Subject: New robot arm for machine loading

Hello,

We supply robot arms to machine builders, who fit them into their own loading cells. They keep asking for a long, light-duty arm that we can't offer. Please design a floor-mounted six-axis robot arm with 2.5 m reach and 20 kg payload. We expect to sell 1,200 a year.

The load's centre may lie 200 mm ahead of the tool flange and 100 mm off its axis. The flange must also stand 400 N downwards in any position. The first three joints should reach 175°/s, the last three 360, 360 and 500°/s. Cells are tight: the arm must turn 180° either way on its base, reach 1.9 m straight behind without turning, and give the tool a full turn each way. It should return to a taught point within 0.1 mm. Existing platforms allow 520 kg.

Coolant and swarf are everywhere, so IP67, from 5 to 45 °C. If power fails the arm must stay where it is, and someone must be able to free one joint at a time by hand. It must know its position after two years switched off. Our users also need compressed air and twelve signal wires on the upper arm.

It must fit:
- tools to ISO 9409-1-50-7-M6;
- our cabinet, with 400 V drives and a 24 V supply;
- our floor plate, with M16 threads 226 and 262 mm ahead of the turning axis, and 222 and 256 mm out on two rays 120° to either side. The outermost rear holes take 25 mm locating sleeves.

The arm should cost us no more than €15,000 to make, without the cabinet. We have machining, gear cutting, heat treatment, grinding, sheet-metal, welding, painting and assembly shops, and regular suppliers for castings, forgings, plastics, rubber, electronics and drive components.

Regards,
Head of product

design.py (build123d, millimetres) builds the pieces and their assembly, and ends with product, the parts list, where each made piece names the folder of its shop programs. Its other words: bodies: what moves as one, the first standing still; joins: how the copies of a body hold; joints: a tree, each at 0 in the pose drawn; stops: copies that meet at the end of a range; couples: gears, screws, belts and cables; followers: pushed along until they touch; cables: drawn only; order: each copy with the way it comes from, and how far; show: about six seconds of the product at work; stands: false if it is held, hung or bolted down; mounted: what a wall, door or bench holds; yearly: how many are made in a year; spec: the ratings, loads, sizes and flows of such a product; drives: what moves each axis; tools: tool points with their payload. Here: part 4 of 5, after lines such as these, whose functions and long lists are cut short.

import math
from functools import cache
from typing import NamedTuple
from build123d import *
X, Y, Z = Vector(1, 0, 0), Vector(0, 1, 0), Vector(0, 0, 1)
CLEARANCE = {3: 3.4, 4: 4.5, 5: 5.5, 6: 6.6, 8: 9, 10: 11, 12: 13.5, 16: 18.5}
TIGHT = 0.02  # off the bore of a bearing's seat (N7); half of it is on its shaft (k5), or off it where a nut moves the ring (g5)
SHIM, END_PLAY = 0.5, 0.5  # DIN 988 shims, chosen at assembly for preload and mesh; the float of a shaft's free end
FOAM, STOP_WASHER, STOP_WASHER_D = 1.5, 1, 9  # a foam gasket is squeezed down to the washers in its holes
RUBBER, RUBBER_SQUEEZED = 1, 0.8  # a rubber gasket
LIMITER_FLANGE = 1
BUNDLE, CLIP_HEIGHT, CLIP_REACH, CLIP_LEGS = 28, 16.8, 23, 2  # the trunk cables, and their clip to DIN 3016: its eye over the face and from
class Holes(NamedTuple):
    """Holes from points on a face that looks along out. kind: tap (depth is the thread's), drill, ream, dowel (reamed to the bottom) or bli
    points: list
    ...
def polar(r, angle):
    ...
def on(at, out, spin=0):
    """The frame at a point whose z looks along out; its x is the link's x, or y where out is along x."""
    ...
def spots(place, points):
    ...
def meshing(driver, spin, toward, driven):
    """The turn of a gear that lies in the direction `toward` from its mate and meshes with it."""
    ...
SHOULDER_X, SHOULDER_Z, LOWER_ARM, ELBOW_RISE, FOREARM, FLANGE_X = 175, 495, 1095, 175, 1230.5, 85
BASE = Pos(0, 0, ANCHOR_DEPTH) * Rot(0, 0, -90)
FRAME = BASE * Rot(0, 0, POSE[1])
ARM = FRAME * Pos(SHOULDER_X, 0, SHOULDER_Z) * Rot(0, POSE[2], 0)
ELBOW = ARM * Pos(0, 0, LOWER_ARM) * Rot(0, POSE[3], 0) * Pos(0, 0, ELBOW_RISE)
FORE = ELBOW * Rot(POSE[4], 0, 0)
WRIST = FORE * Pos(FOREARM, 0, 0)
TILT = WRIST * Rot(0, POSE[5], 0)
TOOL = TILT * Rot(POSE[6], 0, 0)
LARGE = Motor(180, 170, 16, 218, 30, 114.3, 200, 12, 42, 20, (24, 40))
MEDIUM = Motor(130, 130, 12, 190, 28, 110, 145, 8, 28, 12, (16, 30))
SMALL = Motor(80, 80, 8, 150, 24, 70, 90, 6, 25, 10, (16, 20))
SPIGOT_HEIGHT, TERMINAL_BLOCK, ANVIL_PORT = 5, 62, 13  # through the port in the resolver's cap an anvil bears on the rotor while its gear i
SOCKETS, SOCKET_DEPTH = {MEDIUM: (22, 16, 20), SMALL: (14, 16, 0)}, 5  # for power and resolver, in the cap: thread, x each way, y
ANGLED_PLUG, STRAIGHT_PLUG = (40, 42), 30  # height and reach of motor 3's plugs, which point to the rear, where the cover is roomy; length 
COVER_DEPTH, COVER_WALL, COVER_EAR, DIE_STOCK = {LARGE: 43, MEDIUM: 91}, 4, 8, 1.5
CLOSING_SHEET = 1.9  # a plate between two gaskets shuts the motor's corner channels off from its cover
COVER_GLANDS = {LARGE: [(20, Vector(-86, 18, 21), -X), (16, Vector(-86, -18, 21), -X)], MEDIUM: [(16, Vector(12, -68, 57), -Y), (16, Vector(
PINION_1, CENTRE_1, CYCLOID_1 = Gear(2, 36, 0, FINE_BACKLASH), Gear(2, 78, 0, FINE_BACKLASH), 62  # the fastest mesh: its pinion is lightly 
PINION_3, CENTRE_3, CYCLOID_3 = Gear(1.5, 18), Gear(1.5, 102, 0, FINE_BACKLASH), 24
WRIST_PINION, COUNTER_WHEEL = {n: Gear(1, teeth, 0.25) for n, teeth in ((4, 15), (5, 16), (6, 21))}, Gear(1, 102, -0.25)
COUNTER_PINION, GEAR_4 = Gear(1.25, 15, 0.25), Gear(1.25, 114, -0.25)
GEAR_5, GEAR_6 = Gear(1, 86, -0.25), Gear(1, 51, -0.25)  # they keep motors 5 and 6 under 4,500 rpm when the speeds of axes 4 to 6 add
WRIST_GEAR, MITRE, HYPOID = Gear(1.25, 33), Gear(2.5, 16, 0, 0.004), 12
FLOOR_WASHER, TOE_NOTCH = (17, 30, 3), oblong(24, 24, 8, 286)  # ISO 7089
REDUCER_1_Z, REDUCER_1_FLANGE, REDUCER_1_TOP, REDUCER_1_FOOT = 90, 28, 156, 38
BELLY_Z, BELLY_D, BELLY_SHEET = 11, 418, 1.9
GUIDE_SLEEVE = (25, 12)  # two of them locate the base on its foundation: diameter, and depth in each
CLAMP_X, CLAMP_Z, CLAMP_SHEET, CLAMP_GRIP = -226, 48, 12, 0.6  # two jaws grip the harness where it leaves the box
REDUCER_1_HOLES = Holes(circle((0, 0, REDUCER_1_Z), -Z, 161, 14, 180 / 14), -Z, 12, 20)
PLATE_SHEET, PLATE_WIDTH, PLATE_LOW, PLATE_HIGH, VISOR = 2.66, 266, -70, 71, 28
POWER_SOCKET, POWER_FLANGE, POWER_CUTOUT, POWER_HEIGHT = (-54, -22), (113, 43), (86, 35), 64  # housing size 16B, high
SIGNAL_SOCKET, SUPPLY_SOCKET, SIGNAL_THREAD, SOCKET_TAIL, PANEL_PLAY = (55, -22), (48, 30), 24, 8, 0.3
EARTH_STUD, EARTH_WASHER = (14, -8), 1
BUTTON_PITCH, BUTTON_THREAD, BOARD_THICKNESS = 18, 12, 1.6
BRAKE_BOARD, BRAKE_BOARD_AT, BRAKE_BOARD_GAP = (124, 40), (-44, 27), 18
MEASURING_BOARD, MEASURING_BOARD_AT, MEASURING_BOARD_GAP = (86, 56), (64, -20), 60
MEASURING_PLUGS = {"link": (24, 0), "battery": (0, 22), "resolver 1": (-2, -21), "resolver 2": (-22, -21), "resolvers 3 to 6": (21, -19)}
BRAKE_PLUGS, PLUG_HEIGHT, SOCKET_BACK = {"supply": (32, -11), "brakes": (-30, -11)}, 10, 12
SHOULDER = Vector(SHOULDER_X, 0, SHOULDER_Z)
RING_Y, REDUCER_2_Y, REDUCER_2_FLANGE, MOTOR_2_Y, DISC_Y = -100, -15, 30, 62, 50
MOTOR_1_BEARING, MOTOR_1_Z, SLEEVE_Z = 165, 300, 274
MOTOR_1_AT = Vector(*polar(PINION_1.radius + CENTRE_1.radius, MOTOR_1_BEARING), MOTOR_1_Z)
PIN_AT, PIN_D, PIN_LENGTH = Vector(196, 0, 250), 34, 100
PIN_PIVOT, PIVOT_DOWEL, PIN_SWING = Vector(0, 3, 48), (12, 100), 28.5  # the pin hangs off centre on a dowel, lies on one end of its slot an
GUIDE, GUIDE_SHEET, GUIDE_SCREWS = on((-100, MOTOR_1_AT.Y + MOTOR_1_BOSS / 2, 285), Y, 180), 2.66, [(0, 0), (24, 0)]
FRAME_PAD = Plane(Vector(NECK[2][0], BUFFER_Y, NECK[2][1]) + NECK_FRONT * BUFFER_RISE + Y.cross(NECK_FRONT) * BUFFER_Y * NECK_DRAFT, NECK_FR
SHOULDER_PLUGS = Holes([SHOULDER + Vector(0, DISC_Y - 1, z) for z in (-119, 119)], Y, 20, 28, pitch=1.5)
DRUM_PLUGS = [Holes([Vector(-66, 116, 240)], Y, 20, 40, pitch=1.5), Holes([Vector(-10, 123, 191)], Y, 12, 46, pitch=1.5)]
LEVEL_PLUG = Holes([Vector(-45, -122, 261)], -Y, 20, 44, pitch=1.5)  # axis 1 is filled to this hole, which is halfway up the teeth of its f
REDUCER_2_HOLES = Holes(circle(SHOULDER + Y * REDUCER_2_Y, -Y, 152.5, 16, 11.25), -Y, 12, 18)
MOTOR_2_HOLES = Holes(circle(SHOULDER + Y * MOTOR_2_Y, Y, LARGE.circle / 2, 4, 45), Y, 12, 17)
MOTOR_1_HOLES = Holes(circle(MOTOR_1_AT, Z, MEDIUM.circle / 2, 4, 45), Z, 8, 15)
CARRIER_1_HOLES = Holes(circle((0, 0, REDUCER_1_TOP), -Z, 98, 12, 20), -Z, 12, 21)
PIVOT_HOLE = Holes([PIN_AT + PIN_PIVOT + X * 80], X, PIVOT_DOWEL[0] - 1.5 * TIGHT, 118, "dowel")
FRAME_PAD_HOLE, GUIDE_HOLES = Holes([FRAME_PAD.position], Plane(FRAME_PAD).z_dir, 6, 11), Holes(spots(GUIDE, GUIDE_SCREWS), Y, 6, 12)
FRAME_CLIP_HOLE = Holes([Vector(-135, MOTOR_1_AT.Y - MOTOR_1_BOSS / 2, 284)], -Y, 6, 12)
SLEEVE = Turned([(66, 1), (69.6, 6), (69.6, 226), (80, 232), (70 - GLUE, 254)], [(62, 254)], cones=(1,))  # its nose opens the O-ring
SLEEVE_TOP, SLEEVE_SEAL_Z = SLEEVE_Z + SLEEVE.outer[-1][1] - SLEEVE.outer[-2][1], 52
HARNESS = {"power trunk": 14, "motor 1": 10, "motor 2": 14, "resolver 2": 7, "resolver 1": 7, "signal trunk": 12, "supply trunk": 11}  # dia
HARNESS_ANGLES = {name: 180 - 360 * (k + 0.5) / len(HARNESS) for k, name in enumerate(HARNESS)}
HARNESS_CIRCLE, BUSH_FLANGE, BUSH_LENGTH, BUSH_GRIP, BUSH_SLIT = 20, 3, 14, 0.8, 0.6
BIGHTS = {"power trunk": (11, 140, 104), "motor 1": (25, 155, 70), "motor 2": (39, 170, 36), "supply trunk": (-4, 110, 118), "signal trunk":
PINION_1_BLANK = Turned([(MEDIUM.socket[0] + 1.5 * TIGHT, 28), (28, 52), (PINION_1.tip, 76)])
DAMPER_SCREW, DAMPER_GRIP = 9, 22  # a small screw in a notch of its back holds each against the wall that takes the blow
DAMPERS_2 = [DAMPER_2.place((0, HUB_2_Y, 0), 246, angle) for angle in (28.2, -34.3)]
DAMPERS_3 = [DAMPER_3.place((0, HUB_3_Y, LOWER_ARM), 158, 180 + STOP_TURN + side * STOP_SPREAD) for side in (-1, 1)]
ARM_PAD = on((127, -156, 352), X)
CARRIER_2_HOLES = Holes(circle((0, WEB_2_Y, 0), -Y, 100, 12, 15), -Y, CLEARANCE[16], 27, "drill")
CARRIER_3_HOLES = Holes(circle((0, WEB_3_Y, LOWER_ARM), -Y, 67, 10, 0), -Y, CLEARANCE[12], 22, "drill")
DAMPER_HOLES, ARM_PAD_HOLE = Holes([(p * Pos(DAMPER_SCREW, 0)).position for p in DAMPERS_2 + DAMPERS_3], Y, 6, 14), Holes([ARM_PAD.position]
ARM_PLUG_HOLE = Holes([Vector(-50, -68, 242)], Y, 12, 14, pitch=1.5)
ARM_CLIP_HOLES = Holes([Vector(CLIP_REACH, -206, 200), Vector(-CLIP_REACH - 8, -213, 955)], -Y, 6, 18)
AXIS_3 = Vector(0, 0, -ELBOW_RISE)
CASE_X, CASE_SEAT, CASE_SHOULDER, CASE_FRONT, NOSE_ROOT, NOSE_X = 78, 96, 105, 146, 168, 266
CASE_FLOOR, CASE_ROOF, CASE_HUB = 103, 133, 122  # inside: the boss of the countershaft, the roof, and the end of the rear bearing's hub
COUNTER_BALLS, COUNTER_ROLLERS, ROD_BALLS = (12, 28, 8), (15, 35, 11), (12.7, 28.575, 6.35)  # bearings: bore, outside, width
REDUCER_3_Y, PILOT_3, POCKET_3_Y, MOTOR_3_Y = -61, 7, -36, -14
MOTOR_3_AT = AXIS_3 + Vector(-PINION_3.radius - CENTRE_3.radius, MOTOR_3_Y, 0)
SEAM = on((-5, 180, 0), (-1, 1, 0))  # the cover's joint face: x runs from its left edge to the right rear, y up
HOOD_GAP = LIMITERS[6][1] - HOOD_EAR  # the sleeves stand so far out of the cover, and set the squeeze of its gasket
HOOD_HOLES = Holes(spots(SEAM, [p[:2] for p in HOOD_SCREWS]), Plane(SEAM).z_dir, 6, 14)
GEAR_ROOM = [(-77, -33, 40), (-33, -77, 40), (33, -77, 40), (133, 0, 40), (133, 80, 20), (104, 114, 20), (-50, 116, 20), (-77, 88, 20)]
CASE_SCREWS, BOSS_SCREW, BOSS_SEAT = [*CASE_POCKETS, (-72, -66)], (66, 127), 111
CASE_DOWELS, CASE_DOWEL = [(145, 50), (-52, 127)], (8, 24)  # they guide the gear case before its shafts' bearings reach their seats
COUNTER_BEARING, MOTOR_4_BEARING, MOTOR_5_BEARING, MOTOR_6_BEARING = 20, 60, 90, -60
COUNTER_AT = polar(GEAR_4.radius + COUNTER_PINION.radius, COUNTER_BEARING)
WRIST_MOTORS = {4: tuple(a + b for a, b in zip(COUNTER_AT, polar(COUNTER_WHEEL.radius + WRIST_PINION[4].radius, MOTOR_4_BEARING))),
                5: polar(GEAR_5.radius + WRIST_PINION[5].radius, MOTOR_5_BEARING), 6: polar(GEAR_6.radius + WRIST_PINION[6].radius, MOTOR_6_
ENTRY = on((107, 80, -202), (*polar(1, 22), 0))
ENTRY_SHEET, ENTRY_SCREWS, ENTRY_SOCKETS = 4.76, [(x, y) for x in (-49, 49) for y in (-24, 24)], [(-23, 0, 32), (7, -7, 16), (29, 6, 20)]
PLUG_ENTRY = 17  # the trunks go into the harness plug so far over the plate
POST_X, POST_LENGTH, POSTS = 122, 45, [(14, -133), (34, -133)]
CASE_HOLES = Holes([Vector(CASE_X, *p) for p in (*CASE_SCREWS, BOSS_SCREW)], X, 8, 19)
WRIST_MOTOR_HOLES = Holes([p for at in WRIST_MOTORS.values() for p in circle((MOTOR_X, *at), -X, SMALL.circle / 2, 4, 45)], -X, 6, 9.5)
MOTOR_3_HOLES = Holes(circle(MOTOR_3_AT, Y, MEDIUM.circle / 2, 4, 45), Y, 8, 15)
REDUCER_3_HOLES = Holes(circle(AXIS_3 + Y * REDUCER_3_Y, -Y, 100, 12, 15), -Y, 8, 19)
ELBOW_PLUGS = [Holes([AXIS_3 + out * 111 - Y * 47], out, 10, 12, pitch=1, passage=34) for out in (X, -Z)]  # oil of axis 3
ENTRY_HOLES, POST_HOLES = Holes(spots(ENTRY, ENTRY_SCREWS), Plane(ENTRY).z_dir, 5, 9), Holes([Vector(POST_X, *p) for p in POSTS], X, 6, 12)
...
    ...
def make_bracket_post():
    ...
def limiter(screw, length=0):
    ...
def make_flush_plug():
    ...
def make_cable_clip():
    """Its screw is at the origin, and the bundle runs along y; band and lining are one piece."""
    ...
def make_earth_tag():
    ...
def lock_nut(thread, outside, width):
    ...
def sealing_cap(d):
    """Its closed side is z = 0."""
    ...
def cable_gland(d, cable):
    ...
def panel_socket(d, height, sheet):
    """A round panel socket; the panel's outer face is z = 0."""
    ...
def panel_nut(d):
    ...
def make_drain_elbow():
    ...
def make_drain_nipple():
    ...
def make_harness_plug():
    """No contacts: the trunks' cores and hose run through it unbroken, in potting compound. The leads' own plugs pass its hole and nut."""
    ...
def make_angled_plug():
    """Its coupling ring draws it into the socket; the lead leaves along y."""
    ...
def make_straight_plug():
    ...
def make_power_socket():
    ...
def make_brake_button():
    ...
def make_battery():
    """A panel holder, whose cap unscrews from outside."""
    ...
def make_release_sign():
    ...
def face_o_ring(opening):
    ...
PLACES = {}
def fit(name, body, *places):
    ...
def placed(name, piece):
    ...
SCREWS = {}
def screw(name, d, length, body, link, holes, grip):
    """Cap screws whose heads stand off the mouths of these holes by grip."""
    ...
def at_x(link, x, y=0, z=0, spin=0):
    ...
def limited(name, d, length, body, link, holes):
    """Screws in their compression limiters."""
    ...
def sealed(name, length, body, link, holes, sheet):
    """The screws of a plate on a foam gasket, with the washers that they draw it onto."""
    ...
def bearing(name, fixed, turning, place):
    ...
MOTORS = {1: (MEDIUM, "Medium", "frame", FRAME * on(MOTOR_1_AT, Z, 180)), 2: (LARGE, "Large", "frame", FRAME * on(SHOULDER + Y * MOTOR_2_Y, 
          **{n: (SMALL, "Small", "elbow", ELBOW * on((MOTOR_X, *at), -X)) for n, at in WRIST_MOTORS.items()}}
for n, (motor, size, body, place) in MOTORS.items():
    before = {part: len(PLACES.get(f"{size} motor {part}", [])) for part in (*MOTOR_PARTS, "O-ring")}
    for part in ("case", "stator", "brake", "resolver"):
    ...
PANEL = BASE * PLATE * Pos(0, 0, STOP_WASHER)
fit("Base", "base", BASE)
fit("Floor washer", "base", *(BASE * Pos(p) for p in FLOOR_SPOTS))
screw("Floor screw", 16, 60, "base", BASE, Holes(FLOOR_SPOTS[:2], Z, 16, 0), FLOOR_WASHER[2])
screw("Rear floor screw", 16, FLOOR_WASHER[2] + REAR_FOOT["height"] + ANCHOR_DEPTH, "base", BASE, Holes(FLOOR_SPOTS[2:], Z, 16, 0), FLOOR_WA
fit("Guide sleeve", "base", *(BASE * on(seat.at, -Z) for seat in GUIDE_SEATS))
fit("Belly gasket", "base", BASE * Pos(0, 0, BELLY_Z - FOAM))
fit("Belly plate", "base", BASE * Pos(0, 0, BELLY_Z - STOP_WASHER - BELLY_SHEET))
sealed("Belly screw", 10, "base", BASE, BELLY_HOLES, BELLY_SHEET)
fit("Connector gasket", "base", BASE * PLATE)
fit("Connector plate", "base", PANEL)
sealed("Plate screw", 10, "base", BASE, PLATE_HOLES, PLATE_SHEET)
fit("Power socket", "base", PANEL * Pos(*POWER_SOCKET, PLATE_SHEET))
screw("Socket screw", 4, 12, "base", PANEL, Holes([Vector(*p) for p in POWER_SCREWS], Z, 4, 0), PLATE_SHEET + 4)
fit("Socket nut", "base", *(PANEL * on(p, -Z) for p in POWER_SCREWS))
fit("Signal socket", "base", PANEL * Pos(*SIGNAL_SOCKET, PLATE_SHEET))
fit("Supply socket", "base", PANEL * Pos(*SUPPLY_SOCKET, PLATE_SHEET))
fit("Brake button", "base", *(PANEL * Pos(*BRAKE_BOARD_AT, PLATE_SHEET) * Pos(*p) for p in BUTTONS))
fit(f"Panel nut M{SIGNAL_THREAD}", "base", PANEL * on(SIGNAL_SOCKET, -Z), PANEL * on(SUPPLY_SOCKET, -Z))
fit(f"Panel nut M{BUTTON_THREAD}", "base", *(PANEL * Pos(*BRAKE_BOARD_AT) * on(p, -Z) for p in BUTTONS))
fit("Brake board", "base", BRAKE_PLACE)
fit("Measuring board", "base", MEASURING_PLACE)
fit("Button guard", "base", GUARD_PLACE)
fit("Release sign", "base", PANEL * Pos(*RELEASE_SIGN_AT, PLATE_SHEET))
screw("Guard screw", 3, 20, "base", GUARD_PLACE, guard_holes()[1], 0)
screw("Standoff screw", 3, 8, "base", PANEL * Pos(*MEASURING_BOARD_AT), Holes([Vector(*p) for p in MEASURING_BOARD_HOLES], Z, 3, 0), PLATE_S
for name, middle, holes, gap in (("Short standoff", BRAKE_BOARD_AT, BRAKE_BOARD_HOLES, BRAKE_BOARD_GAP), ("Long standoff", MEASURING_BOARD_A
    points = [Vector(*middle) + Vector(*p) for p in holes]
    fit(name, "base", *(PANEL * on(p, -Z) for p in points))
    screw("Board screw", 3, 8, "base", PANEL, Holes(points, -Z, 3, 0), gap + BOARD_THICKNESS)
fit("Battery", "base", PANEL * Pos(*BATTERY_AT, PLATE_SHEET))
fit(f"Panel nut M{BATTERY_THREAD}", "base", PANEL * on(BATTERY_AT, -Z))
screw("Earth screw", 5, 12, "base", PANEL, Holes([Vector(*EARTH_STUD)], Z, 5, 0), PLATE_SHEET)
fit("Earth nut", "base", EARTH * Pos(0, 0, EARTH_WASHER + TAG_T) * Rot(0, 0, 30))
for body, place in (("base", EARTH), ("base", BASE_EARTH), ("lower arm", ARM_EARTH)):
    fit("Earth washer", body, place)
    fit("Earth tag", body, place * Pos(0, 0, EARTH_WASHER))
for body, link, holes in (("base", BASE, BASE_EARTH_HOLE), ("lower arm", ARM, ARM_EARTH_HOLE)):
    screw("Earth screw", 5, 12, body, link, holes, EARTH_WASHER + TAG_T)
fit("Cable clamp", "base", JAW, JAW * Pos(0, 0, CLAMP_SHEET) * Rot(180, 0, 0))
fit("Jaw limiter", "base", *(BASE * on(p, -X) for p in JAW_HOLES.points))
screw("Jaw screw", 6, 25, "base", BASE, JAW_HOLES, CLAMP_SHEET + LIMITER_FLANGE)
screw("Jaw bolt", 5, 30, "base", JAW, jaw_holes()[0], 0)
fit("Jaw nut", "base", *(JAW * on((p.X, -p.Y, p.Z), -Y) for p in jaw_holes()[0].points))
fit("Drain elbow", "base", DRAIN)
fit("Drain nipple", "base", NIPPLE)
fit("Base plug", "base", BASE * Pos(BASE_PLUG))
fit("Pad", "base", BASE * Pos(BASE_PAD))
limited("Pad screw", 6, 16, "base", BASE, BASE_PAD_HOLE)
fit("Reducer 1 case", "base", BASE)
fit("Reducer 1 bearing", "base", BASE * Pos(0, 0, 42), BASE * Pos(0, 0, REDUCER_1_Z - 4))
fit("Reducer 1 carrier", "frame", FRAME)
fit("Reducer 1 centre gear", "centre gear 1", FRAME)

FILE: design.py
fit("Reducer 1 O-ring", "base", BASE * Pos(0, 0, REDUCER_1_Z + 5))
fit("Carrier 1 O-ring", "frame", FRAME * Pos(0, 0, REDUCER_1_TOP + 5))
screw("Reducer 1 screw", 12, 45, "base", BASE, REDUCER_1_HOLES, REDUCER_1_FLANGE)
screw("Carrier 1 screw", 12, 120, "frame", FRAME, CARRIER_1_HOLES, REDUCER_1_TOP - REDUCER_1_FOOT - 16)
fit("Frame", "frame", FRAME)
fit("Cable sleeve", "frame", FRAME * Pos(0, 0, SLEEVE_Z - SLEEVE.outer[-2][1]))
fit("Sleeve O-ring", "frame", FRAME * Pos(0, 0, SLEEVE_SEAL_Z))
fit("Cable bush", "frame", FRAME * on((0, 0, SLEEVE_TOP + BUSH_FLANGE), -Z))
fit("Cable clip", "frame", FRAME * on(FRAME_CLIP_HOLE.points[0], -Y, 90))
screw("Clip screw", 6, 12, "frame", FRAME, FRAME_CLIP_HOLE, CLIP_LEGS)
fit("Stop pin", "stop pin", FRAME * Pos(PIN_AT - Z * PIN_LENGTH))
fit("Pivot dowel", "frame", FRAME * on(PIVOT_HOLE.points[0] - X * (PIVOT_HOLE.depth - 1), X))
fit("Cable guide", "frame", FRAME * GUIDE)
screw("Guide screw", 6, 12, "frame", FRAME, GUIDE_HOLES, GUIDE_SHEET)
fit("Frame buffer", "frame", FRAME * FRAME_PAD)
limited("Pad screw", 6, 16, "frame", FRAME, FRAME_PAD_HOLE)
fit("Pinion 1", "rotor 1", FRAME * on(MOTOR_1_AT + Z * (PINION_1_BLANK.outer[0][1] - MEDIUM.stub), -Z, -meshing(CENTRE_1, 0, MOTOR_1_BEARING, PINION_1)))
screw("Motor 1 screw", 8, 25, "frame", FRAME, MOTOR_1_HOLES, MEDIUM.foot)
fit("Shoulder plug", "frame", *(FRAME * on(p, Y) for p in SHOULDER_PLUGS.points))
fit("Fill plug", "frame", *(FRAME * on(holes.points[0], holes.out) for holes in (DRUM_PLUGS[0], LEVEL_PLUG)))
fit("Drain plug", "frame", FRAME * on(DRUM_PLUGS[1].points[0], Y))
COVER_STACK = 2 * RUBBER_SQUEEZED + CLOSING_SHEET
COVERS = {n: MOTORS[n][3] * Pos(0, 0, MOTORS[n][0].length + COVER_STACK) for n in (1, 2)}
for n, place in COVERS.items():
    fit(f"Motor {n} gasket", "frame", place * Pos(0, 0, -COVER_STACK), place * Pos(0, 0, -RUBBER_SQUEEZED))
    fit(f"Motor {n} plate", "frame", place * Pos(0, 0, RUBBER_SQUEEZED - COVER_STACK))
    fit(f"Motor {n} cover", "frame", place)
    screw(f"Cover {n} screw", 5, 20, "frame", place, cover_holes(MOTORS[n][0])._replace(out=Z), COVER_EAR)
    for d, at, out in COVER_GLANDS[MOTORS[n][0]]:
        fit(f"Gland M{d}", "frame", place * on(at - out, out))

# Axis 2
AXIS_2, HUB_2_PLACE = FRAME * on(SHOULDER, Y), ARM * on((0, 0, 0), Y)
fit("Reducer 2 case", "frame", AXIS_2)
fit("Reducer 2 bearing", "frame", AXIS_2 * Pos(0, 0, -96), AXIS_2 * Pos(0, 0, -18))
fit("Reducer 2 carrier", "lower arm", HUB_2_PLACE)
fit("Reducer 2 input gear", "rotor 2", AXIS_2)
fit("Reducer 2 O-ring", "frame", AXIS_2 * Pos(0, 0, REDUCER_2_Y + 5))
screw("Reducer 2 screw", 12, 45, "frame", FRAME, REDUCER_2_HOLES, REDUCER_2_FLANGE)
screw("Motor 2 screw", 12, 30, "frame", FRAME, MOTOR_2_HOLES, LARGE.foot)
fit("Lower arm", "lower arm", ARM)
screw("Carrier 2 screw", 16, 50, "lower arm", ARM, CARRIER_2_HOLES, 0)
fit("Damper", "lower arm", *(ARM * place for place in DAMPERS_2))
fit("Elbow damper", "lower arm", *(ARM * place for place in DAMPERS_3))
fit("Damper limiter", "lower arm", *(ARM * on(p, Y) for p in DAMPER_HOLES.points))
screw("Damper screw", 6, 35, "lower arm", ARM, DAMPER_HOLES, DAMPER_GRIP + LIMITER_FLANGE)
fit("Pad", "lower arm", ARM * ARM_PAD)
limited("Pad screw", 6, 16, "lower arm", ARM, ARM_PAD_HOLE)
fit("Blanking plug", "lower arm", ARM * on(ARM_PLUG_HOLE.points[0], Y))
fit("Cable clip", "lower arm", *(ARM * on(p, -Y, spin) for p, spin in zip(ARM_CLIP_HOLES.points, (180, 0))))
screw("Clip screw", 6, 12, "lower arm", ARM, ARM_CLIP_HOLES, CLIP_LEGS)

# Axis 3
HUB_3_PLACE, AXIS_3_PLACE = ARM * on((0, 0, LOWER_ARM), Y), ELBOW * on(AXIS_3, Y)
fit("Reducer 3 case", "elbow", AXIS_3_PLACE)
fit("Reducer 3 bearing", "elbow", AXIS_3_PLACE * Pos(0, 0, -122), AXIS_3_PLACE * Pos(0, 0, REDUCER_3_Y - 13))
fit("Reducer 3 carrier", "lower arm", HUB_3_PLACE)
fit("Reducer 3 centre gear", "centre gear 3", AXIS_3_PLACE)
fit("Reducer 3 O-ring", "elbow", AXIS_3_PLACE * Pos(0, 0, REDUCER_3_Y + 3.4))
screw("Reducer 3 screw", 8, 65, "elbow", ELBOW, REDUCER_3_HOLES, 49)
screw("Carrier 3 screw", 12, 40, "lower arm", ARM, CARRIER_3_HOLES, 0)
fit("Pinion 3", "rotor 3", ELBOW * on(MOTOR_3_AT + Y * (PINION_3_BLANK.outer[0][1] - MEDIUM.stub), -Y, -meshing(CENTRE_3, 0, 180, PINION_3)))
screw("Motor 3 screw", 8, 25, "elbow", ELBOW, MOTOR_3_HOLES, MEDIUM.foot)
fit("Elbow housing", "elbow", ELBOW)
fit("Gear case", "elbow", ELBOW)
screw("Case screw", 8, 35, "elbow", ELBOW, CASE_HOLES._replace(points=CASE_HOLES.points[:-1]), CASE_SEAT - CASE_X)
screw("Long case screw", 8, 50, "elbow", ELBOW, CASE_HOLES._replace(points=CASE_HOLES.points[-1:]), BOSS_SEAT - CASE_X)
for name, at in zip(("Case dowel", "Case diamond pin"), CASE_DOWELS):
    fit(name, "elbow", at_x(ELBOW, CASE_X - CASE_DOWEL[1] / 2, *at, X.get_signed_angle(Vector(CASE_DOWELS[1]) - Vector(CASE_DOWELS[0]), Z)))
fit("Case O-ring", "elbow", at_x(ELBOW, CASE_X))
fit("Flush plug", "elbow", *(ELBOW * on(p, holes.out) for holes in (*CASE_PLUGS, *ELBOW_PLUGS) for p in holes.points))
fit("Elbow gasket", "elbow", ELBOW * SEAM)
fit("Elbow cover", "elbow", ELBOW * SEAM * Pos(0, 0, HOOD_GAP))
limited("Elbow cover screw", 6, 16, "elbow", ELBOW, HOOD_HOLES)
ENTRY_BACK = ELBOW * ENTRY * Pos(0, 0, STOP_WASHER)
ENTRY_FACE = ENTRY_BACK * Pos(0, 0, ENTRY_SHEET)
fit("Entry gasket", "elbow", ELBOW * ENTRY)
fit("Entry plate", "elbow", ENTRY_BACK)
sealed("Entry screw", 12, "elbow", ELBOW, ENTRY_HOLES, ENTRY_SHEET)
ENTRY_PARTS = ["Harness plug", "Air coupling", "Customer socket"]
for name, (x, y, d) in zip(ENTRY_PARTS, ENTRY_SOCKETS):
    fit(name, "elbow", ENTRY_FACE * Pos(x, y))
    fit(f"Panel nut M{d}", "elbow", ENTRY_BACK * on((x, y), -Z))
BRACKET = at_x(ELBOW, POST_X + POST_LENGTH, 0, POSTS[0][1])
fit("Bracket post", "elbow", *(at_x(ELBOW, POST_X, *p) for p in POSTS))
fit("Cable bracket", "elbow", BRACKET)
screw("Bracket screw", 6, 12, "elbow", ELBOW, POST_HOLES, POST_LENGTH + BRACKET_SHEET)
BLADE = BRACKET * blade_place()
fit("Cable clip", "elbow", BLADE * on(BRACKET_EYES[0], -Z, -BRACKET_CLIP_TURN))
screw("Blade screw", 6, 16, "elbow", BLADE, Holes([Vector(*BRACKET_EYES[0])], Z, 6, 0), BRACKET_SHEET)
fit("Blade nut", "elbow", BLADE * on((*BRACKET_EYES[0], -CLIP_LEGS), -Z))

# Axis 4, and the drives of 5 and 6 through the forearm
ROD_SPIN = COUNTER_BEARING + 180
COUNTER_SPIN = meshing(GEAR_4, 0, COUNTER_BEARING, COUNTER_PINION)
COUNTER = at_x(ELBOW, COUNTER_X, *COUNTER_AT, COUNTER_SPIN)
for n, mate, spin, toward in ((4, COUNTER_WHEEL, COUNTER_SPIN, MOTOR_4_BEARING), (5, GEAR_5, 0, MOTOR_5_BEARING), (6, GEAR_6, ROD_SPIN, MOTOR_6_BEARING)):
    fit(f"Pinion {n}", f"rotor {n}", at_x(ELBOW, PINION_X, *WRIST_MOTORS[n], meshing(mate, spin, toward, WRIST_PINION[n])))
screw("Wrist motor screw", 6, 16, "elbow", ELBOW, WRIST_MOTOR_HOLES, SMALL.foot)
fit("Countershaft", "countershaft", COUNTER)
fit("Counter wheel", "countershaft", COUNTER * Pos(0, 0, COUNTER_WHEEL_X - COUNTER_X))
fit("Counter key", "countershaft", COUNTER * key_place(COUNTER_KEY))
fit("Circlip 15", "countershaft", COUNTER * Pos(0, 0, COUNTER_GROOVE[1]))
bearing("Counter bearing", "elbow", "countershaft", COUNTER)
bearing("Counter roller bearing", "elbow", "countershaft", COUNTER * Pos(0, 0, CASE_FLOOR - COUNTER_X))
fit("Counter shim", "countershaft", COUNTER * Pos(0, 0, COUNTER_SHAFT.outer[2][1]))
fit("Forearm", "forearm", FORE)
bearing("Forearm bearing", "elbow", "forearm", FORE * on((FRONT_BEARING_X, 0, 0), X))
bearing("Forearm bearing", "elbow", "forearm", FORE * on((REAR_BEARING_X, 0, 0), -X))
fit("Forearm seal", "elbow", ELBOW * on((NOSE_X, 0, 0), -X))
fit("Gear 4", "forearm", at_x(FORE, GEAR_4_X))
fit("Gear 4 key", "forearm", at_x(FORE, 0) * key_place(GEAR_4_KEY))
fit("Lock nut", "forearm", at_x(FORE, JOURNAL_X))
STUB_FRONT_X = FOREARM_END - FRONT_SEAT - FRONT_STUB.outer[0][1]
fit("Rear stub", "outer shaft", at_x(FORE, STUB_X))
fit("Drive tube", "outer shaft", at_x(FORE, TUBE_X))
fit("Front stub", "outer shaft", at_x(FORE, STUB_FRONT_X, spin=ROD_SPIN))
fit("Gear 5", "outer shaft", at_x(FORE, GEAR_5_X))
fit("Gear 5 shim", "outer shaft", at_x(FORE, JOURNAL_X - SHIM))
fit("Gear 5 key", "outer shaft", at_x(FORE, STUB_X) * key_place(GEAR_5_KEY))
fit("Circlip 25", "outer shaft", at_x(FORE, STUB_X + STUB_GROOVE[1]))
fit("Rod bearing", "outer shaft", at_x(FORE, STUB_X + REAR_STUB.bore[0][1]), *(at_x(FORE, STUB_FRONT_X + FRONT_STUB.bore[0][1] + k * NEEDLE[2]) for k in (0, 1)))
for x in (JOURNAL_X, FOREARM_END - FRONT_SEAT):
    bearing("Shaft bearing", "forearm", "outer shaft", at_x(FORE, x))
fit("Rod seal", "outer shaft", at_x(FORE, STUB_FRONT_X + FRONT_STUB.bore[1][1]))
fit("Shaft seal", "forearm", at_x(FORE, FOREARM_END - 6))
fit("Rear shaft seal", "forearm", FORE * on((FOREARM_SEATS[2].at[0], 0, 0), -X))
ROD = at_x(FORE, ROD_X, spin=ROD_SPIN)
fit("Drive rod", "inner shaft", ROD)
bearing("Rod end bearing", "elbow", "inner shaft", ROD)
fit("Gear 6", "inner shaft", ROD * Pos(0, 0, GEAR_6_X - ROD_X))
fit("Rod gear", "inner shaft", ROD * Pos(0, 0, ROD_LENGTH - ROD_GEAR.outer[-1][1]))
fit("Rod pin", "inner shaft", *(ROD * on((-10, 0, z), X) for z in ROD_PINS))

# Wrist
fit("Wrist housing", "forearm", WRIST)
screw("Wrist screw", 8, 30, "forearm", WRIST, WRIST_HOLES, WRIST_FLANGE)
for name, at in zip(("Wrist dowel", "Wrist diamond pin"), WRIST_DOWELS):
    fit(name, "forearm", at_x(WRIST, WRIST_BACK - WRIST_DOWEL[1] / 2, *at))
fit("Wrist O-ring", "forearm", at_x(WRIST, WRIST_BACK))
fit("Oil plug", "forearm", WRIST * on(WRIST_PLUG.points[0], Y))
fit("Flush plug", "forearm", *(WRIST * on(p, -Y) for p in HEAD_PLUGS.points))
SIDE = WRIST * on((0, 0, 0), Y)
fit("Wrist cover", "forearm", SIDE)
fit("Preload shim", "forearm", SIDE * Pos(0, 0, HUB_Y))
fit("Wheel shim", "forearm", SIDE * Pos(0, 0, WHEEL_CUP_Y - SHIM))
fit("Wrist cover O-ring", "forearm", SIDE * Pos(0, 0, (LID_GROOVE[1] + LID_GROOVE[2]) / 2))
screw("Wrist cover screw", 6, 16, "forearm", WRIST, LID_HOLES, LID_SEAT - LID_Y)
OFFSETS = {}
for n, y, toward in ((5, OFFSET_Y, -OFFSET_BEARING), (6, -OFFSET_Y, 180 + OFFSET_BEARING)):
    body, OFFSETS[n] = f"hypoid pinion {n}", at_x(WRIST, OFFSET_GEAR_X[n], y, OFFSET_Z, meshing(WRIST_GEAR, ROD_SPIN, toward, WRIST_GEAR))
    fit(f"Hypoid pinion {n}", body, OFFSETS[n] * Pos(0, 0, 0.5))
    fit("Offset key", body, OFFSETS[n] * Pos(0, 0, 0.5) * key_place(OFFSET_KEY))
    fit("Offset gear", body, OFFSETS[n])
    fit("End washer", body, OFFSETS[n] * on((0, 0, 0), -Z))
    screw("End screw", 5, 16, body, OFFSETS[n], Holes([Vector()], -Z, 5, 0), END_WASHER[2])
    bearing("Pinion bearing", "forearm", body, at_x(WRIST, PINION_BEARING_X, y, OFFSET_Z))
    fit("Pinion shim", body, at_x(WRIST, PINION_BEARING_X + PINION_BEARING[2], y, OFFSET_Z), at_x(WRIST, PINION_BEARING_X - SHIM, y, OFFSET_Z))
    fit("Pinion needle bearing", "forearm", at_x(WRIST, NEEDLE_MOUTH, y, OFFSET_Z))
fit("Pinion spacer", "hypoid pinion 5", OFFSETS[5] * Pos(0, 0, OFFSET_GEAR.outer[-1][1]))
fit("Pinion retainer", "forearm", at_x(WRIST, PINION_BEARING_X - RETAINER_SHEET))
screw("Clamp screw", 5, 14, "forearm", WRIST, CLAMP_HOLES, NIP + RETAINER_SHEET)
fit("Drum seal", "forearm", WRIST * on(-Y * (DRUM_Y - FAR_SEAL[2]), -Y))
fit("Near drum seal", "forearm", WRIST * on(Y * (DRUM_Y - NEAR_SEAL[2]), Y))
DRUM_PLACE = TILT * on((0, -HUB_Y, 0), Y)
fit("Tilt housing", "tilt", DRUM_PLACE)
bearing("Tilt bearing", "tilt", "forearm", TILT * on((0, DRUM_Y, 0), Y))
bearing("Tilt bearing", "tilt", "cross shaft", TILT * on((0, -DRUM_Y, 0), -Y))
CROSS = TILT * on((0, CROSS_Y, 0), Y, -180 / MITRE.teeth)
bearing("Wheel bearing", "forearm", "cross shaft", TILT * on((0, WHEEL_CUP_Y, 0), Y))
bearing("End bearing", "forearm", "cross shaft", TILT * on((0, END_CUP_Y, 0), -Y))
fit("Cross shaft nut", "cross shaft", CROSS)
fit("End cap", "forearm", SIDE * Pos(0, 0, BOSS_Y))
fit("Wheel 5 shim", "tilt", DRUM_PLACE * Pos(0, 0, 2 * HUB_Y))
fit("Wheel dowel", "tilt", *(DRUM_PLACE * Pos(p - Z * WHEEL_DOWEL[1] / 2) * Rot(0, 0, 90) for p in WHEEL_DOWEL_HOLES.points))
fit("Hypoid wheel 5", "tilt", DRUM_PLACE * Pos(0, 0, 2 * HUB_Y))
screw("Wheel screw", 5, 16, "tilt", DRUM_PLACE, WHEEL_HOLES, WHEEL_BACK - HUB_Y)
fit("Cross shaft", "cross shaft", CROSS)
fit("Hypoid wheel 6", "cross shaft", TILT * on((0, -HUB_Y, 0), -Y, 180 / MITRE.teeth))
fit("Drum shim", "cross shaft", TILT * on((0, -HUB_Y, 0), -Y))
fit("Wheel key", "cross shaft", CROSS * key_place(WHEEL_KEY))
fit("Mitre gear", "cross shaft", TILT * on((0, 0, 0), -Y, 180 / MITRE.teeth))
SPINDLE = at_x(TOOL, FLANGE_BACK)
fit("Tool flange", "flange", SPINDLE)
fit("Spindle mitre gear", "flange", TOOL * on((0, 0, 0), -X))

fit("Mitre shim", "flange", TOOL * on((-MITRE_BACK, 0, 0), -X))
fit("Spindle nut", "flange", SPINDLE)
bearing("Front flange bearing", "tilt", "flange", at_x(TILT, FRONT_CUP_X))
bearing("Rear flange bearing", "tilt", "flange", TILT * on((REAR_CUP_X, 0, 0), -X))
fit("Flange seal", "tilt", TILT * on((FRONT_CUP_X + FRONT_TAPER[2] + FLANGE_SEAL[2] + 0.3, 0, 0), -X))
fit("Sealing cap", "tilt", at_x(TILT, FLANGE_BACK - 2.5))


def cap_screws(name):
    return placed(name, cap_screw(*SCREWS[name]))


if __name__ == "__main__":
    assembly = Compound(children=[
        *placed("Base", make_base()),  # Base
        *placed("Belly plate", make_belly_plate()),  # Belly plate
        *placed("Connector plate", make_connector_plate()),  # Connector plate
        *placed("Button guard", make_button_guard()),  # Button guard
        *placed("Brake board", make_brake_board()),  # Brake board
        *placed("Measuring board", make_measuring_board()),  # Measuring board
        *placed("Pad", make_pad()),  # Pad
        *placed("Frame", make_frame()),  # Frame
        *placed("Cable sleeve", make_cable_sleeve()),  # Cable sleeve
        *placed("Stop pin", make_stop_pin()),  # Stop pin
        *placed("Cable guide", make_cable_guide()),  # Cable guide
        *placed("Cable clamp", make_cable_clamp()),  # Cable clamp
        *placed("Frame buffer", make_frame_buffer()),  # Frame buffer
        *placed("Pinion 1", make_pinion_1()),  # Pinion 1
        *placed("Motor 1 cover", make_motor_1_cover()),  # Motor 1 cover
        *placed("Motor 2 cover", make_motor_2_cover()),  # Motor 2 cover
        *placed("Lower arm", make_lower_arm()),  # Lower arm
        *placed("Damper", make_damper()),  # Damper
        *placed("Elbow damper", make_elbow_damper()),  # Elbow damper
        *placed("Pinion 3", make_pinion_3()),  # Pinion 3
        *placed("Elbow housing", make_elbow_housing()),  # Elbow housing
        *placed("Gear case", make_gear_case()),  # Gear case
        *placed("Elbow cover", make_elbow_cover()),  # Elbow cover
        *placed("Entry plate", make_entry_plate()),  # Entry plate
        *placed("Cable bracket", make_cable_bracket()),  # Cable bracket
        *placed("Pinion 4", make_pinion_4()),  # Pinion 4
        *placed("Pinion 5", make_pinion_5()),  # Pinion 5
        *placed("Pinion 6", make_pinion_6()),  # Pinion 6
        *placed("Countershaft", make_countershaft()),  # Countershaft
        *placed("Counter wheel", make_counter_wheel()),  # Counter wheel
        *placed("Forearm", make_forearm()),  # Forearm
        *placed("Gear 4", make_gear_4()),  # Gear 4
        *placed("Rear stub", make_rear_stub()),  # Rear stub
        *placed("Drive tube", make_drive_tube()),  # Drive tube
        *placed("Front stub", make_front_stub()),  # Front stub
        *placed("Gear 5", make_gear_5()),  # Gear 5
        *placed("Drive rod", make_drive_rod()),  # Drive rod
        *placed("Gear 6", make_gear_6()),  # Gear 6
        *placed("Rod gear", make_rod_gear()),  # Rod gear
        *placed("Wrist housing", make_wrist_housing()),  # Wrist housing
        *placed("Wrist cover", make_wrist_cover()),  # Wrist cover
        *placed("Offset gear", make_offset_gear()),  # Offset gear
        *placed("Pinion retainer", make_pinion_retainer()),  # Pinion retainer
        *placed("End washer", make_end_washer()),  # End washer
        *placed("Wheel 5 shim", make_wheel_5_shim()),  # Wheel 5 shim
        *placed("Tilt housing", make_tilt_housing()),  # Tilt housing
        *placed("Cross shaft", make_cross_shaft()),  # Cross shaft
        *placed("Tool flange", make_tool_flange()),  # Tool flange
        *placed("Cable bush", make_cable_bush()),  # Cable bush
        *placed("Belly gasket", make_belly_gasket()),  # Belly gasket
        *placed("Connector gasket", make_connector_gasket()),  # Connector gasket
        *placed("Entry gasket", make_entry_gasket()),  # Entry gasket
        *placed("Elbow gasket", make_elbow_gasket()),  # Elbow gasket
        *placed("Motor 1 gasket", make_motor_1_gasket()),  # Motor 1 gasket
        *placed("Motor 2 gasket", make_motor_2_gasket()),  # Motor 2 gasket
        *placed("Motor 1 plate", make_motor_1_plate()),  # Motor 1 plate
        *placed("Motor 2 plate", make_motor_2_plate()),  # Motor 2 plate
        *placed("Reducer 1 case", make_reducer_1_case()),  # Reducer 1 case
        *placed("Reducer 1 carrier", make_reducer_1_carrier()),  # Reducer 1 carrier
        *placed("Reducer 1 centre gear", make_reducer_1_centre_gear()),  # Reducer 1 centre gear
        *placed("Reducer 2 case", make_reducer_2_case()),  # Reducer 2 case
        *placed("Reducer 2 carrier", make_reducer_2_carrier()),  # Reducer 2 carrier
        *placed("Reducer 2 input gear", make_reducer_2_input_gear()),  # Reducer 2 input gear
        *placed("Reducer 3 case", make_reducer_3_case()),  # Reducer 3 case
        *placed("Reducer 3 carrier", make_reducer_3_carrier()),  # Reducer 3 carrier
        *placed("Reducer 3 centre gear", make_reducer_3_centre_gear()),  # Reducer 3 centre gear
        *placed("Hypoid wheel 5", make_hypoid_wheel_5()),  # Hypoid wheel 5
        *placed("Hypoid wheel 6", make_hypoid_wheel_6()),  # Hypoid wheel 6
        *placed("Mitre gear", mitre_gear()),  # Mitre gear
        *placed("Spindle mitre gear", mitre_gear(REAR_TAPER[2])),  # Spindle mitre gear
        *placed("Power socket", make_power_socket()),  # Power socket
        *placed("Brake button", make_brake_button()),  # Brake button
        *placed("Battery", make_battery()),  # Battery
        *placed("Release sign", make_release_sign()),  # Release sign
        *placed("Harness plug", make_harness_plug()),  # Harness plug
        *placed("Angled plug", make_angled_plug()),  # Angled plug
        *placed("Straight plug", make_straight_plug()),  # Straight plug
        *placed("Drain elbow", make_drain_elbow()),  # Drain elbow
        *placed("Drain nipple", make_drain_nipple()),  # Drain nipple
        *placed("Guide sleeve", ring(CLEARANCE[16], GUIDE_SLEEVE[0], 0, 2 * GUIDE_SLEEVE[1])),  # Guide sleeve
        *placed("Pivot dowel", dowel(*PIVOT_DOWEL)),  # Pivot dowel
        *placed("Bracket post", make_bracket_post()),  # Bracket post
        *placed("Lock nut", lock_nut(JOURNAL_THREAD[0], 85, NUT_X - JOURNAL_X)),  # Lock nut
        *placed("Cross shaft nut", lock_nut(*CROSS_NUT)),  # Cross shaft nut
        *placed("Spindle nut", lock_nut(*SPINDLE_NUT)),  # Spindle nut
        *placed("Cable clip", make_cable_clip()),  # Cable clip
        *placed("Earth tag", make_earth_tag()),  # Earth tag
        *placed("Wrist O-ring", face_o_ring(WRIST_ROOM)),  # Wrist O-ring
        *placed("Case O-ring", face_o_ring(GEAR_ROOM)),  # Case O-ring
        *placed("Large motor case", motor_part(LARGE, "case")),  # Large motor case
        *placed("Large motor stator", motor_part(LARGE, "stator")),  # Large motor stator
        *placed("Large motor rotor", motor_part(LARGE, "rotor")),  # Large motor rotor
        *placed("Large motor brake", motor_part(LARGE, "brake")),  # Large motor brake
        *placed("Large motor resolver", motor_part(LARGE, "resolver")),  # Large motor resolver
        *placed("Large motor bearing", motor_part(LARGE, "bearing")),  # Large motor bearing
        *placed("Medium motor case", motor_part(MEDIUM, "case")),  # Medium motor case
        *placed("Medium motor stator", motor_part(MEDIUM, "stator")),  # Medium motor stator
        *placed("Medium motor rotor", motor_part(MEDIUM, "rotor")),  # Medium motor rotor
        *placed("Medium motor brake", motor_part(MEDIUM, "brake")),  # Medium motor brake
        *placed("Medium motor resolver", motor_part(MEDIUM, "resolver")),  # Medium motor resolver
        *placed("Medium motor bearing", motor_part(MEDIUM, "bearing")),  # Medium motor bearing
        *placed("Small motor case", motor_part(SMALL, "case")),  # Small motor case
        *placed("Small motor stator", motor_part(SMALL, "stator")),  # Small motor stator
        *placed("Small motor rotor", motor_part(SMALL, "rotor")),  # Small motor rotor
        *placed("Small motor brake", motor_part(SMALL, "brake")),  # Small motor brake
        *placed("Small motor resolver", motor_part(SMALL, "resolver")),  # Small motor resolver
        *placed("Small motor bearing", motor_part(SMALL, "bearing")),  # Small motor bearing
        *placed("Large motor O-ring", o_ring(*O_RINGS["Large motor O-ring"])),  # Large motor O-ring
        *placed("Medium motor O-ring", o_ring(*O_RINGS["Medium motor O-ring"])),  # Medium motor O-ring
        *placed("Small motor O-ring", o_ring(*O_RINGS["Small motor O-ring"])),  # Small motor O-ring
        *placed("Reducer 1 bearing", ring(224.06, 248, 0, 14)),  # Reducer 1 bearing
        *placed("Reducer 2 bearing", ring(232.06, 256, 0, 16)),  # Reducer 2 bearing
        *placed("Reducer 3 bearing", ring(156.06, 176, 0, 12)),  # Reducer 3 bearing
        *placed("Reducer 1 O-ring", o_ring(*O_RINGS["Reducer 1 O-ring"])),  # Reducer 1 O-ring
        *placed("Carrier 1 O-ring", o_ring(*O_RINGS["Carrier 1 O-ring"])),  # Carrier 1 O-ring
        *placed("Reducer 2 O-ring", o_ring(*O_RINGS["Reducer 2 O-ring"])),  # Reducer 2 O-ring
        *placed("Reducer 3 O-ring", o_ring(*O_RINGS["Reducer 3 O-ring"])),  # Reducer 3 O-ring
        *placed("Sleeve O-ring", o_ring(*O_RINGS["Sleeve O-ring"])),  # Sleeve O-ring
        *placed("Wrist cover O-ring", o_ring(*O_RINGS["Wrist cover O-ring"])),  # Wrist cover O-ring
        *placed("Hypoid pinion 5", hypoid_pinion(5)),  # Hypoid pinion 5
        *placed("Hypoid pinion 6", hypoid_pinion(6)),  # Hypoid pinion 6
        *placed("Counter bearing outer ring", ball_ring(COUNTER_BALLS, True)),  # Counter bearing outer ring
        *placed("Counter bearing inner ring", ball_ring(COUNTER_BALLS, False)),  # Counter bearing inner ring
        *placed("Counter roller bearing outer ring", ball_ring(COUNTER_ROLLERS, True)),  # Counter roller bearing outer ring
        *placed("Counter roller bearing inner ring", ball_ring(COUNTER_ROLLERS, False)),  # Counter roller bearing inner ring
        *placed("Rod end bearing outer ring", ball_ring(ROD_BALLS, True)),  # Rod end bearing outer ring
        *placed("Rod end bearing inner ring", ball_ring(ROD_BALLS, False)),  # Rod end bearing inner ring
        *placed("Shaft bearing outer ring", ball_ring(SHAFT_BEARING, True)),  # Shaft bearing outer ring
        *placed("Shaft bearing inner ring", ball_ring(SHAFT_BEARING, False)),  # Shaft bearing inner ring
        *placed("Pinion bearing outer ring", ball_ring(PINION_BEARING, True)),  # Pinion bearing outer ring
        *placed("Pinion bearing inner ring", ball_ring(PINION_BEARING, False)),  # Pinion bearing inner ring
        *placed("Front flange bearing outer ring", taper_ring(FRONT_TAPER, True)),  # Front flange bearing outer ring
        *placed("Front flange bearing inner ring", taper_ring(FRONT_TAPER, False)),  # Front flange bearing inner ring
        *placed("Rear flange bearing outer ring", taper_ring(REAR_TAPER, True)),  # Rear flange bearing outer ring
        *placed("Rear flange bearing inner ring", taper_ring(REAR_TAPER, False)),  # Rear flange bearing inner ring
        *placed("Forearm bearing outer ring", taper_ring(FOREARM_BEARING, True)),  # Forearm bearing outer ring
        *placed("Forearm bearing inner ring", taper_ring(FOREARM_BEARING, False)),  # Forearm bearing inner ring
        *placed("Tilt bearing outer ring", taper_ring(TILT_BEARING, True)),  # Tilt bearing outer ring
        *placed("Tilt bearing inner ring", taper_ring(TILT_BEARING, False)),  # Tilt bearing inner ring
        *placed("Wheel bearing outer ring", taper_ring(WHEEL_BEARING, True)),  # Wheel bearing outer ring
        *placed("Wheel bearing inner ring", taper_ring(WHEEL_BEARING, False)),  # Wheel bearing inner ring
        *placed("End bearing outer ring", taper_ring(END_BEARING, True)),  # End bearing outer ring
        *placed("End bearing inner ring", taper_ring(END_BEARING, False)),  # End bearing inner ring
        *placed("Rod bearing", ring(ROD_D + 0.04, NEEDLE[1] + TIGHT, 0, NEEDLE[2])),  # Rod bearing
        *placed("Pinion needle bearing", ring(PINION_NEEDLE[0] + 0.04, PINION_NEEDLE[1], 0, PINION_NEEDLE[2])),  # Pinion needle bearing
        *placed("Forearm seal", shaft_seal(*FOREARM_SEAL)),  # Forearm seal
        *placed("Rod seal", shaft_seal(*ROD_SEAL)),  # Rod seal
        *placed("Shaft seal", shaft_seal(30, 47 + SEAL_OVERSIZE, 6)),  # Shaft seal
        *placed("Rear shaft seal", shaft_seal(*REAR_SEAL)),  # Rear shaft seal
        *placed("Drum seal", shaft_seal(*FAR_SEAL)),  # Drum seal
        *placed("Near drum seal", shaft_seal(*NEAR_SEAL)),  # Near drum seal
        *placed("Flange seal", shaft_seal(*FLANGE_SEAL)),  # Flange seal
        *placed("Sealing cap", sealing_cap(REAR_TAPER[1])),  # Sealing cap
        *placed("End cap", sealing_cap(END_BEARING[1])),  # End cap
        *placed("Counter key", parallel_key(COUNTER_KEY)),  # Counter key
        *placed("Gear 4 key", parallel_key(GEAR_4_KEY)),  # Gear 4 key
        *placed("Gear 5 key", parallel_key(GEAR_5_KEY)),  # Gear 5 key
        *placed("Offset key", parallel_key(OFFSET_KEY)),  # Offset key
        *placed("Wheel key", parallel_key(WHEEL_KEY)),  # Wheel key
        *placed("Circlip 15", circlip(*COUNTER_GROOVE)),  # Circlip 15
        *placed("Circlip 25", circlip(*STUB_GROOVE)),  # Circlip 25
        *placed("Rod pin", dowel(ROD_PIN, 20)),  # Rod pin
        *placed("Case dowel", dowel(*CASE_DOWEL)),  # Case dowel
        *placed("Case diamond pin", diamond_pin(*CASE_DOWEL)),  # Case diamond pin
        *placed("Wrist dowel", dowel(*WRIST_DOWEL)),  # Wrist dowel
        *placed("Wrist diamond pin", diamond_pin(*WRIST_DOWEL)),  # Wrist diamond pin
        *placed("Wheel dowel", diamond_pin(*WHEEL_DOWEL)),  # Wheel dowel
        *placed("Pinion spacer", ring(15.1, 20, 0, 16)),  # Pinion spacer
        *placed("Limiter M6", limiter(6)),  # Limiter M6
        *placed("Damper limiter", limiter(6, DAMPER_GRIP)),  # Damper limiter
        *placed("Jaw limiter", limiter(6, CLAMP_SHEET)),  # Jaw limiter
        *placed("Stop washer", ring(5.3, STOP_WASHER_D, 0, STOP_WASHER)),  # Stop washer
        *placed("Floor washer", ring(*FLOOR_WASHER[:2], 0, FLOOR_WASHER[2])),  # Floor washer
        *placed("Earth washer", ring(5.3, 10, 0, EARTH_WASHER)),  # Earth washer
        *placed("Preload shim", ring(30.1, 42, 0, SHIM)),  # Preload shim
        *placed("Wheel shim", ring(37, 46.9, 0, SHIM)),  # Wheel shim
        *placed("Pinion shim", ring(15.1, 21, 0, SHIM)),  # Pinion shim
        *placed("Counter shim", ring(15.1, 21, 0, SHIM)),  # Counter shim
        *placed("Gear 5 shim", ring(25.1, 31, 0, SHIM)),  # Gear 5 shim
        *placed("Drum shim", ring(30.1, 42, 0, SHIM)),  # Drum shim
        *placed("Mitre shim", ring(20.1, 28, 0, SHIM)),  # Mitre shim
        *placed("Base plug", screw_plug(16, 8)),  # Base plug
        *placed("Shoulder plug", screw_plug(20)),  # Shoulder plug
        *placed("Fill plug", screw_plug(20)),  # Fill plug
        *placed("Drain plug", screw_plug(12, 10)),  # Drain plug
        *placed("Blanking plug", screw_plug(12, 10)),  # Blanking plug
        *placed("Oil plug", screw_plug(12, 9)),  # Oil plug
        *placed("Flush plug", make_flush_plug()),  # Flush plug
        *placed("Gland M16", cable_gland(16, HARNESS["motor 1"] + 0.4)),  # Gland M16
        *placed("Gland M20", cable_gland(20, HARNESS["motor 2"] + 0.4)),  # Gland M20
        *placed("Signal socket", panel_socket(SIGNAL_THREAD, 20, PLATE_SHEET)),  # Signal socket
        *placed("Supply socket", panel_socket(SIGNAL_THREAD, 24, PLATE_SHEET)),  # Supply socket
        *placed("Air coupling", panel_socket(ENTRY_SOCKETS[1][2], 28, ENTRY_SHEET)),  # Air coupling
        *placed("Customer socket", panel_socket(ENTRY_SOCKETS[2][2], 24, ENTRY_SHEET)),  # Customer socket
        *placed("Panel nut M12", panel_nut(12)),  # Panel nut M12
        *placed("Panel nut M16", panel_nut(16)),  # Panel nut M16
        *placed("Panel nut M20", panel_nut(20)),  # Panel nut M20
        *placed("Panel nut M24", panel_nut(24)),  # Panel nut M24
        *placed("Panel nut M32", panel_nut(32)),  # Panel nut M32
        *placed("Short standoff", hexagon(5.5, BRAKE_BOARD_GAP, 3)),  # Short standoff
        *placed("Long standoff", hexagon(5.5, MEASURING_BOARD_GAP, 3)),  # Long standoff
        *placed("Socket nut", hexagon(7, 3.2, 4)),  # Socket nut
        *placed("Earth nut", hexagon(8, 4.7, 5)),  # Earth nut
        *placed("Jaw nut", hexagon(8, 4.7, 5)),  # Jaw nut
        *placed("Blade nut", hexagon(10, 5.2, 6)),  # Blade nut
        *cap_screws("Floor screw"),  # Floor screw
        *cap_screws("Rear floor screw"),  # Rear floor screw
        *cap_screws("Belly screw"),  # Belly screw
        *cap_screws("Plate screw"),  # Plate screw
        *cap_screws("Socket screw"),  # Socket screw
        *cap_screws("Standoff screw"),  # Standoff screw
        *cap_screws("Guard screw"),  # Guard screw
        *cap_screws("Board screw"),  # Board screw
        *cap_screws("Earth screw"),  # Earth screw
        *cap_screws("Jaw screw"),  # Jaw screw
        *cap_screws("Jaw bolt"),  # Jaw bolt
        *cap_screws("Guide screw"),  # Guide screw
        *cap_screws("Clip screw"),  # Clip screw
        *cap_screws("Blade screw"),  # Blade screw
        *cap_screws("Pad screw"),  # Pad screw
        *cap_screws("Reducer 1 screw"),  # Reducer 1 screw
        *cap_screws("Carrier 1 screw"),  # Carrier 1 screw
        *cap_screws("Motor 1 screw"),  # Motor 1 screw
        *cap_screws("Reducer 2 screw"),  # Reducer 2 screw
        *cap_screws("Motor 2 screw"),  # Motor 2 screw
        *cap_screws("Carrier 2 screw"),  # Carrier 2 screw
        *cap_screws("Damper screw"),  # Damper screw
        *cap_screws("Reducer 3 screw"),  # Reducer 3 screw
        *cap_screws("Carrier 3 screw"),  # Carrier 3 screw
        *cap_screws("Motor 3 screw"),  # Motor 3 screw
        *cap_screws("Case screw"),  # Case screw
        *cap_screws("Long case screw"),  # Long case screw
        *cap_screws("Elbow cover screw"),  # Elbow cover screw
        *cap_screws("Entry screw"),  # Entry screw
        *cap_screws("Bracket screw"),  # Bracket screw
        *cap_screws("Wrist motor screw"),  # Wrist motor screw
        *cap_screws("Wrist screw"),  # Wrist screw
        *cap_screws("Wrist cover screw"),  # Wrist cover screw
        *cap_screws("End screw"),  # End screw
        *cap_screws("Clamp screw"),  # Clamp screw
        *cap_screws("Wheel screw"),  # Wheel screw
        *cap_screws("Cover 1 screw"),  # Cover 1 screw
        *cap_screws("Cover 2 screw"),  # Cover 2 screw
    ])


# Cables


def bends(corners, widest):
    """Points and headings where the bends of a cable begin and end; each bend is as wide as its straights allow."""
    points = [p for _, p in corners]
    ways = [(b - a).normalized() for a, b in zip(points, points[1:])]
    turns = [0, *(math.tan(math.radians(u.get_angle(v)) / 2) for u, v in zip(ways, ways[1:])), 0]
    room = [0.98 * (b - a).length / (s + t + 1e-9) for a, b, s, t in zip(points, points[1:], turns, turns[1:])]
    through = [(corners[0][0], points[0], ways[0])]
    for k, (body, p) in enumerate(corners[1:-1]):
        reach = turns[k + 1] * min(widest, *room[k : k + 2])
        through += [(body, p - ways[k] * reach, ways[k]), (body, p + ways[k + 1] * reach, ways[k + 1])]
    through.append((corners[-1][0], points[-1], ways[-1]))
    return [a for a, b in zip(through, [*through[1:], None]) if b is None or (a[1] - b[1]).length > 4]


def leg(body, link, *points):
    return [(body, p) for p in spots(link, points)]


def cable(d, corners, finish="black rubber"):
    return {"d": d, "finish": finish, "through": [[body, list(p), list(heading)] for body, p, heading in bends(corners, 10 * d)]}


def from_base(name, source, back=26):
    """From the back of the connector plate, through the clamp, round under reducer 1 in a bight, and up the sleeve to its bush.

    The bight takes the twist of axis 1 together with the run in the sleeve; the clamp keeps it from the plugs."""
    lane, r, swing = BIGHTS[name]
    start, side, (x, y) = spots(BASE.inverse() * PANEL, [source])[0], math.copysign(1, lane), polar(HARNESS_CIRCLE, HARNESS_ANGLES[name])
    count, low = math.ceil((140 - swing) / 50), BELLY_Z + 7
    bight = [(*polar(r, side * (140 - (140 - swing) * k / count)), low) for k in range(1, count + 1)]
    return leg("base", BASE, start, start + X * back, *((CLAMP_X + ahead, lane, CLAMP_Z) for ahead in (-38, -6, 30)), (-140, 1.5 * lane, low), *bight, (x, y, low), (x, y, low + 3.3 * HARNESS[name])) + leg("frame", FRAME, (x, y, SLEEVE_TOP + BUSH_FLANGE))


def over_bush(name, z):
    return *polar(HARNESS_CIRCLE, HARNESS_ANGLES[name]), z


def motor_plug(n, side):
    """The last straight of a lead in the elbow, into the back of its plug."""
    motor, _, body, place = MOTORS[n]
    back, out = ((0, ANGLED_PLUG[1], ANGLED_PLUG[0] - SOCKETS[motor][0] / 2), Y * 32) if motor is MEDIUM else ((0, 0, STRAIGHT_PLUG), Z * 26)
    return leg(body, place * Pos(socket_at(motor, side)) * Pos(back), out, (0, 0, 0))


def to_motor_1(name, source, k):
    (_, at, out), socket = COVER_GLANDS[MEDIUM][k], socket_at(MEDIUM, 1 - 2 * k)
    gland = spots(FRAME.inverse() * COVERS[1], [at])[0]
    loop = leg("frame", FRAME, over_bush(name, 334 + 70 * k), (-22, 110 - 30 * k, 334 + 76 * k), (gland.X + 20, 150 + 10 * k, 415 + 10 * k), (gland.X, 174 - 4 * k, 505), (gland.X, 150, gland.Z))
    return cable(HARNESS[name], from_base(name, source) + loop + leg("frame", COVERS[1], (socket.X, socket.Y, at.Z)) + leg("frame", MOTORS[1][3], socket - Z * SOCKET_DEPTH))


def to_motor_2(name, source, k):
    _, at, out = COVER_GLANDS[LARGE][k]
    gland = spots(FRAME.inverse() * COVERS[2], [at])[0]
    loop = leg("frame", FRAME, over_bush(name, 362 + 14 * k), (22, 130, 385 + 14 * k), (-8, 215, 420 + 14 * k), (-32, 275, 452 + 8 * k), (5, gland.Y, gland.Z - 6 * k), (50, gland.Y, gland.Z))
    return cable(HARNESS[name], from_base(name, source) + loop + leg("frame", COVERS[2], (-TERMINAL_BLOCK, at.Y, at.Z)))

def through_clip(k, sign, before=12, after=12):
    body, place = PLACES["Cable clip"][k]
    return leg(body, place, *((CLIP_REACH, sign * y, CLIP_HEIGHT) for y in (-before, 0, after)))


def bundle():
    """The trunks' middle line: round motor 1, in a bight over the end of axis 2, through the lower arm, and in a bight past axis 3 to the harness plug."""
    return [*leg("frame", FRAME, (-16, 50, 368), (-30, 128, 366), (-105, 140, 332), (-197, 110, 255), (-240, 20, 262)), *through_clip(0, -1, 85, 50), *leg("frame", FRAME, (10, -170, 310), (185, -236, 385)),
            *leg("lower arm", ARM, (0, -236, 40)), *through_clip(1, -1, 60, 45), *leg("lower arm", ARM, (0, -168, 355), (-6, -168, 800)), *through_clip(2, 1, 45, 32), *leg("lower arm", ARM, (36, -290, 1028)),
            *leg("elbow", ELBOW, (98, -345, -30)), *through_clip(3, 1, 60, 40), *leg("elbow", ENTRY_FACE, *((ENTRY_SOCKETS[0][0] - out, 0, PLUG_ENTRY) for out in (80, 24)))]


def strand(corners, angle):
    """A line beside the corners, at one place in the bundle's section all the way."""
    ways = [(b - a).normalized() for (_, a), (_, b) in zip(corners, corners[1:])]
    off = ways[0].cross(Z).normalized().rotate(Axis((0, 0, 0), ways[0]), angle) * (BUNDLE / 4 + 0.4)
    line = []
    for (body, p), u, v in zip(corners, [ways[0], *ways], [*ways, ways[-1]]):
        mitre = off - u * (off.dot(u + v) / u.dot(u + v))
        line.append((body, p + mitre))
        off = mitre - v * mitre.dot(v)
    return line


def trunk(name, source, angle, back=26):
    line = strand(bundle(), angle)
    height = spots(FRAME.inverse(), [line[0][1]])[0].Z
    return cable(HARNESS[name], from_base(name, source, back) + leg("frame", FRAME, over_bush(name, height)) + line[1:])


def in_elbow(n, side, *points):
    """From the back of the harness plug to a motor's power (side 1) or resolver plug."""
    lane = 3 * (n - 4.5)
    plug = leg("elbow", ENTRY_BACK, *((ENTRY_SOCKETS[0][0] + 4 * side, 2 * lane * 0.8, -SOCKET_TAIL - deep) for deep in (0, 40)))
    return cable(5 if side < 0 else HARNESS["motor 1"] if n == 3 else 7, plug + leg("elbow", ELBOW, *points) + motor_plug(n, side), "orange plastic" if side > 0 else "green plastic")


def to_customer(d, k, deep, finish):
    """From the back of the harness plug to the air coupling or the customer's socket beside it."""
    (x, y, _), (to_x, to_y, _) = ENTRY_SOCKETS[0], ENTRY_SOCKETS[k]
    start = (x - 8, y) if k == 1 else (x + 8, y + 5)
    return cable(d, leg("elbow", ENTRY_BACK, *((*at, -SOCKET_TAIL - z) for at, z in ((start, 0), (start, deep), ((to_x, to_y), deep), ((to_x, to_y), 0)))), finish)


def in_base(d, *points, finish="grey plastic"):
    return cable(d, leg("base", PANEL, *points), finish)


# Rails, all from the controller's cabinet, which also holds the fuses, the drivers, the contactors and the stop button that opens them:
# - motors: 400 V three-phase, one driver each; rated 21 A and peak 52 A (motor 2), 8.4 and 21 A (1 and 3), 2.4 and 7 A (4 to 6); in by the power socket.
#   Motor 1: 4 x 1.5 mm2. Motor 2: 4 x 4 mm2. Motors 3 (4 x 1.5 mm2) and 4 to 6 (4 x 0.5 mm2): the power trunk, which parts behind the harness plug
#   into the orange leads, each with its motor's own keyed plug. Each has a thermistor pair.
# - earth: from the power socket to the connector plate and to the base, as the fourth core to each motor's case, which earths the link that it is
#   screwed to, and by a branch of the power trunk to the lower arm.
# - brakes: 24 V, 4 A in all, from the cabinet's brake output, by the power socket to the brake board, whose buttons release one brake each;
#   back to the socket's terminals, and on as a pair in each motor's power cable. When the cabinet is dead, a 24 V battery pack is plugged into the socket in its place.
# - measuring: 24 V, 0.2 A, with the serial link, by the signal socket to the measuring board; the 7.2 V battery keeps its turn counts, at 40 uA.
#   Resolvers 1 and 2: a cable each. Resolvers 3 to 6: the screened signal trunk, which parts behind the harness plug into the green leads.
# - the customer's air (8 bar) and signals (50 V): from the supply socket by the supply trunk through the harness plug to the coupling and socket beside it.
POWER_BACK, BOARD_BACK = -SOCKET_BACK, -MEASURING_BOARD_GAP - BOARD_THICKNESS - PLUG_HEIGHT
power_pole = lambda x: (POWER_SOCKET[0] + x, POWER_SOCKET[1], POWER_BACK)
board_plug = lambda name: (MEASURING_BOARD_AT[0] - MEASURING_PLUGS[name][0], MEASURING_BOARD_AT[1] + MEASURING_PLUGS[name][1], BOARD_BACK)
brake_plug = lambda name: (BRAKE_BOARD_AT[0] + BRAKE_PLUGS[name][0], BRAKE_BOARD_AT[1] + BRAKE_PLUGS[name][1], -BRAKE_BOARD_GAP - BOARD_THICKNESS - PLUG_HEIGHT)
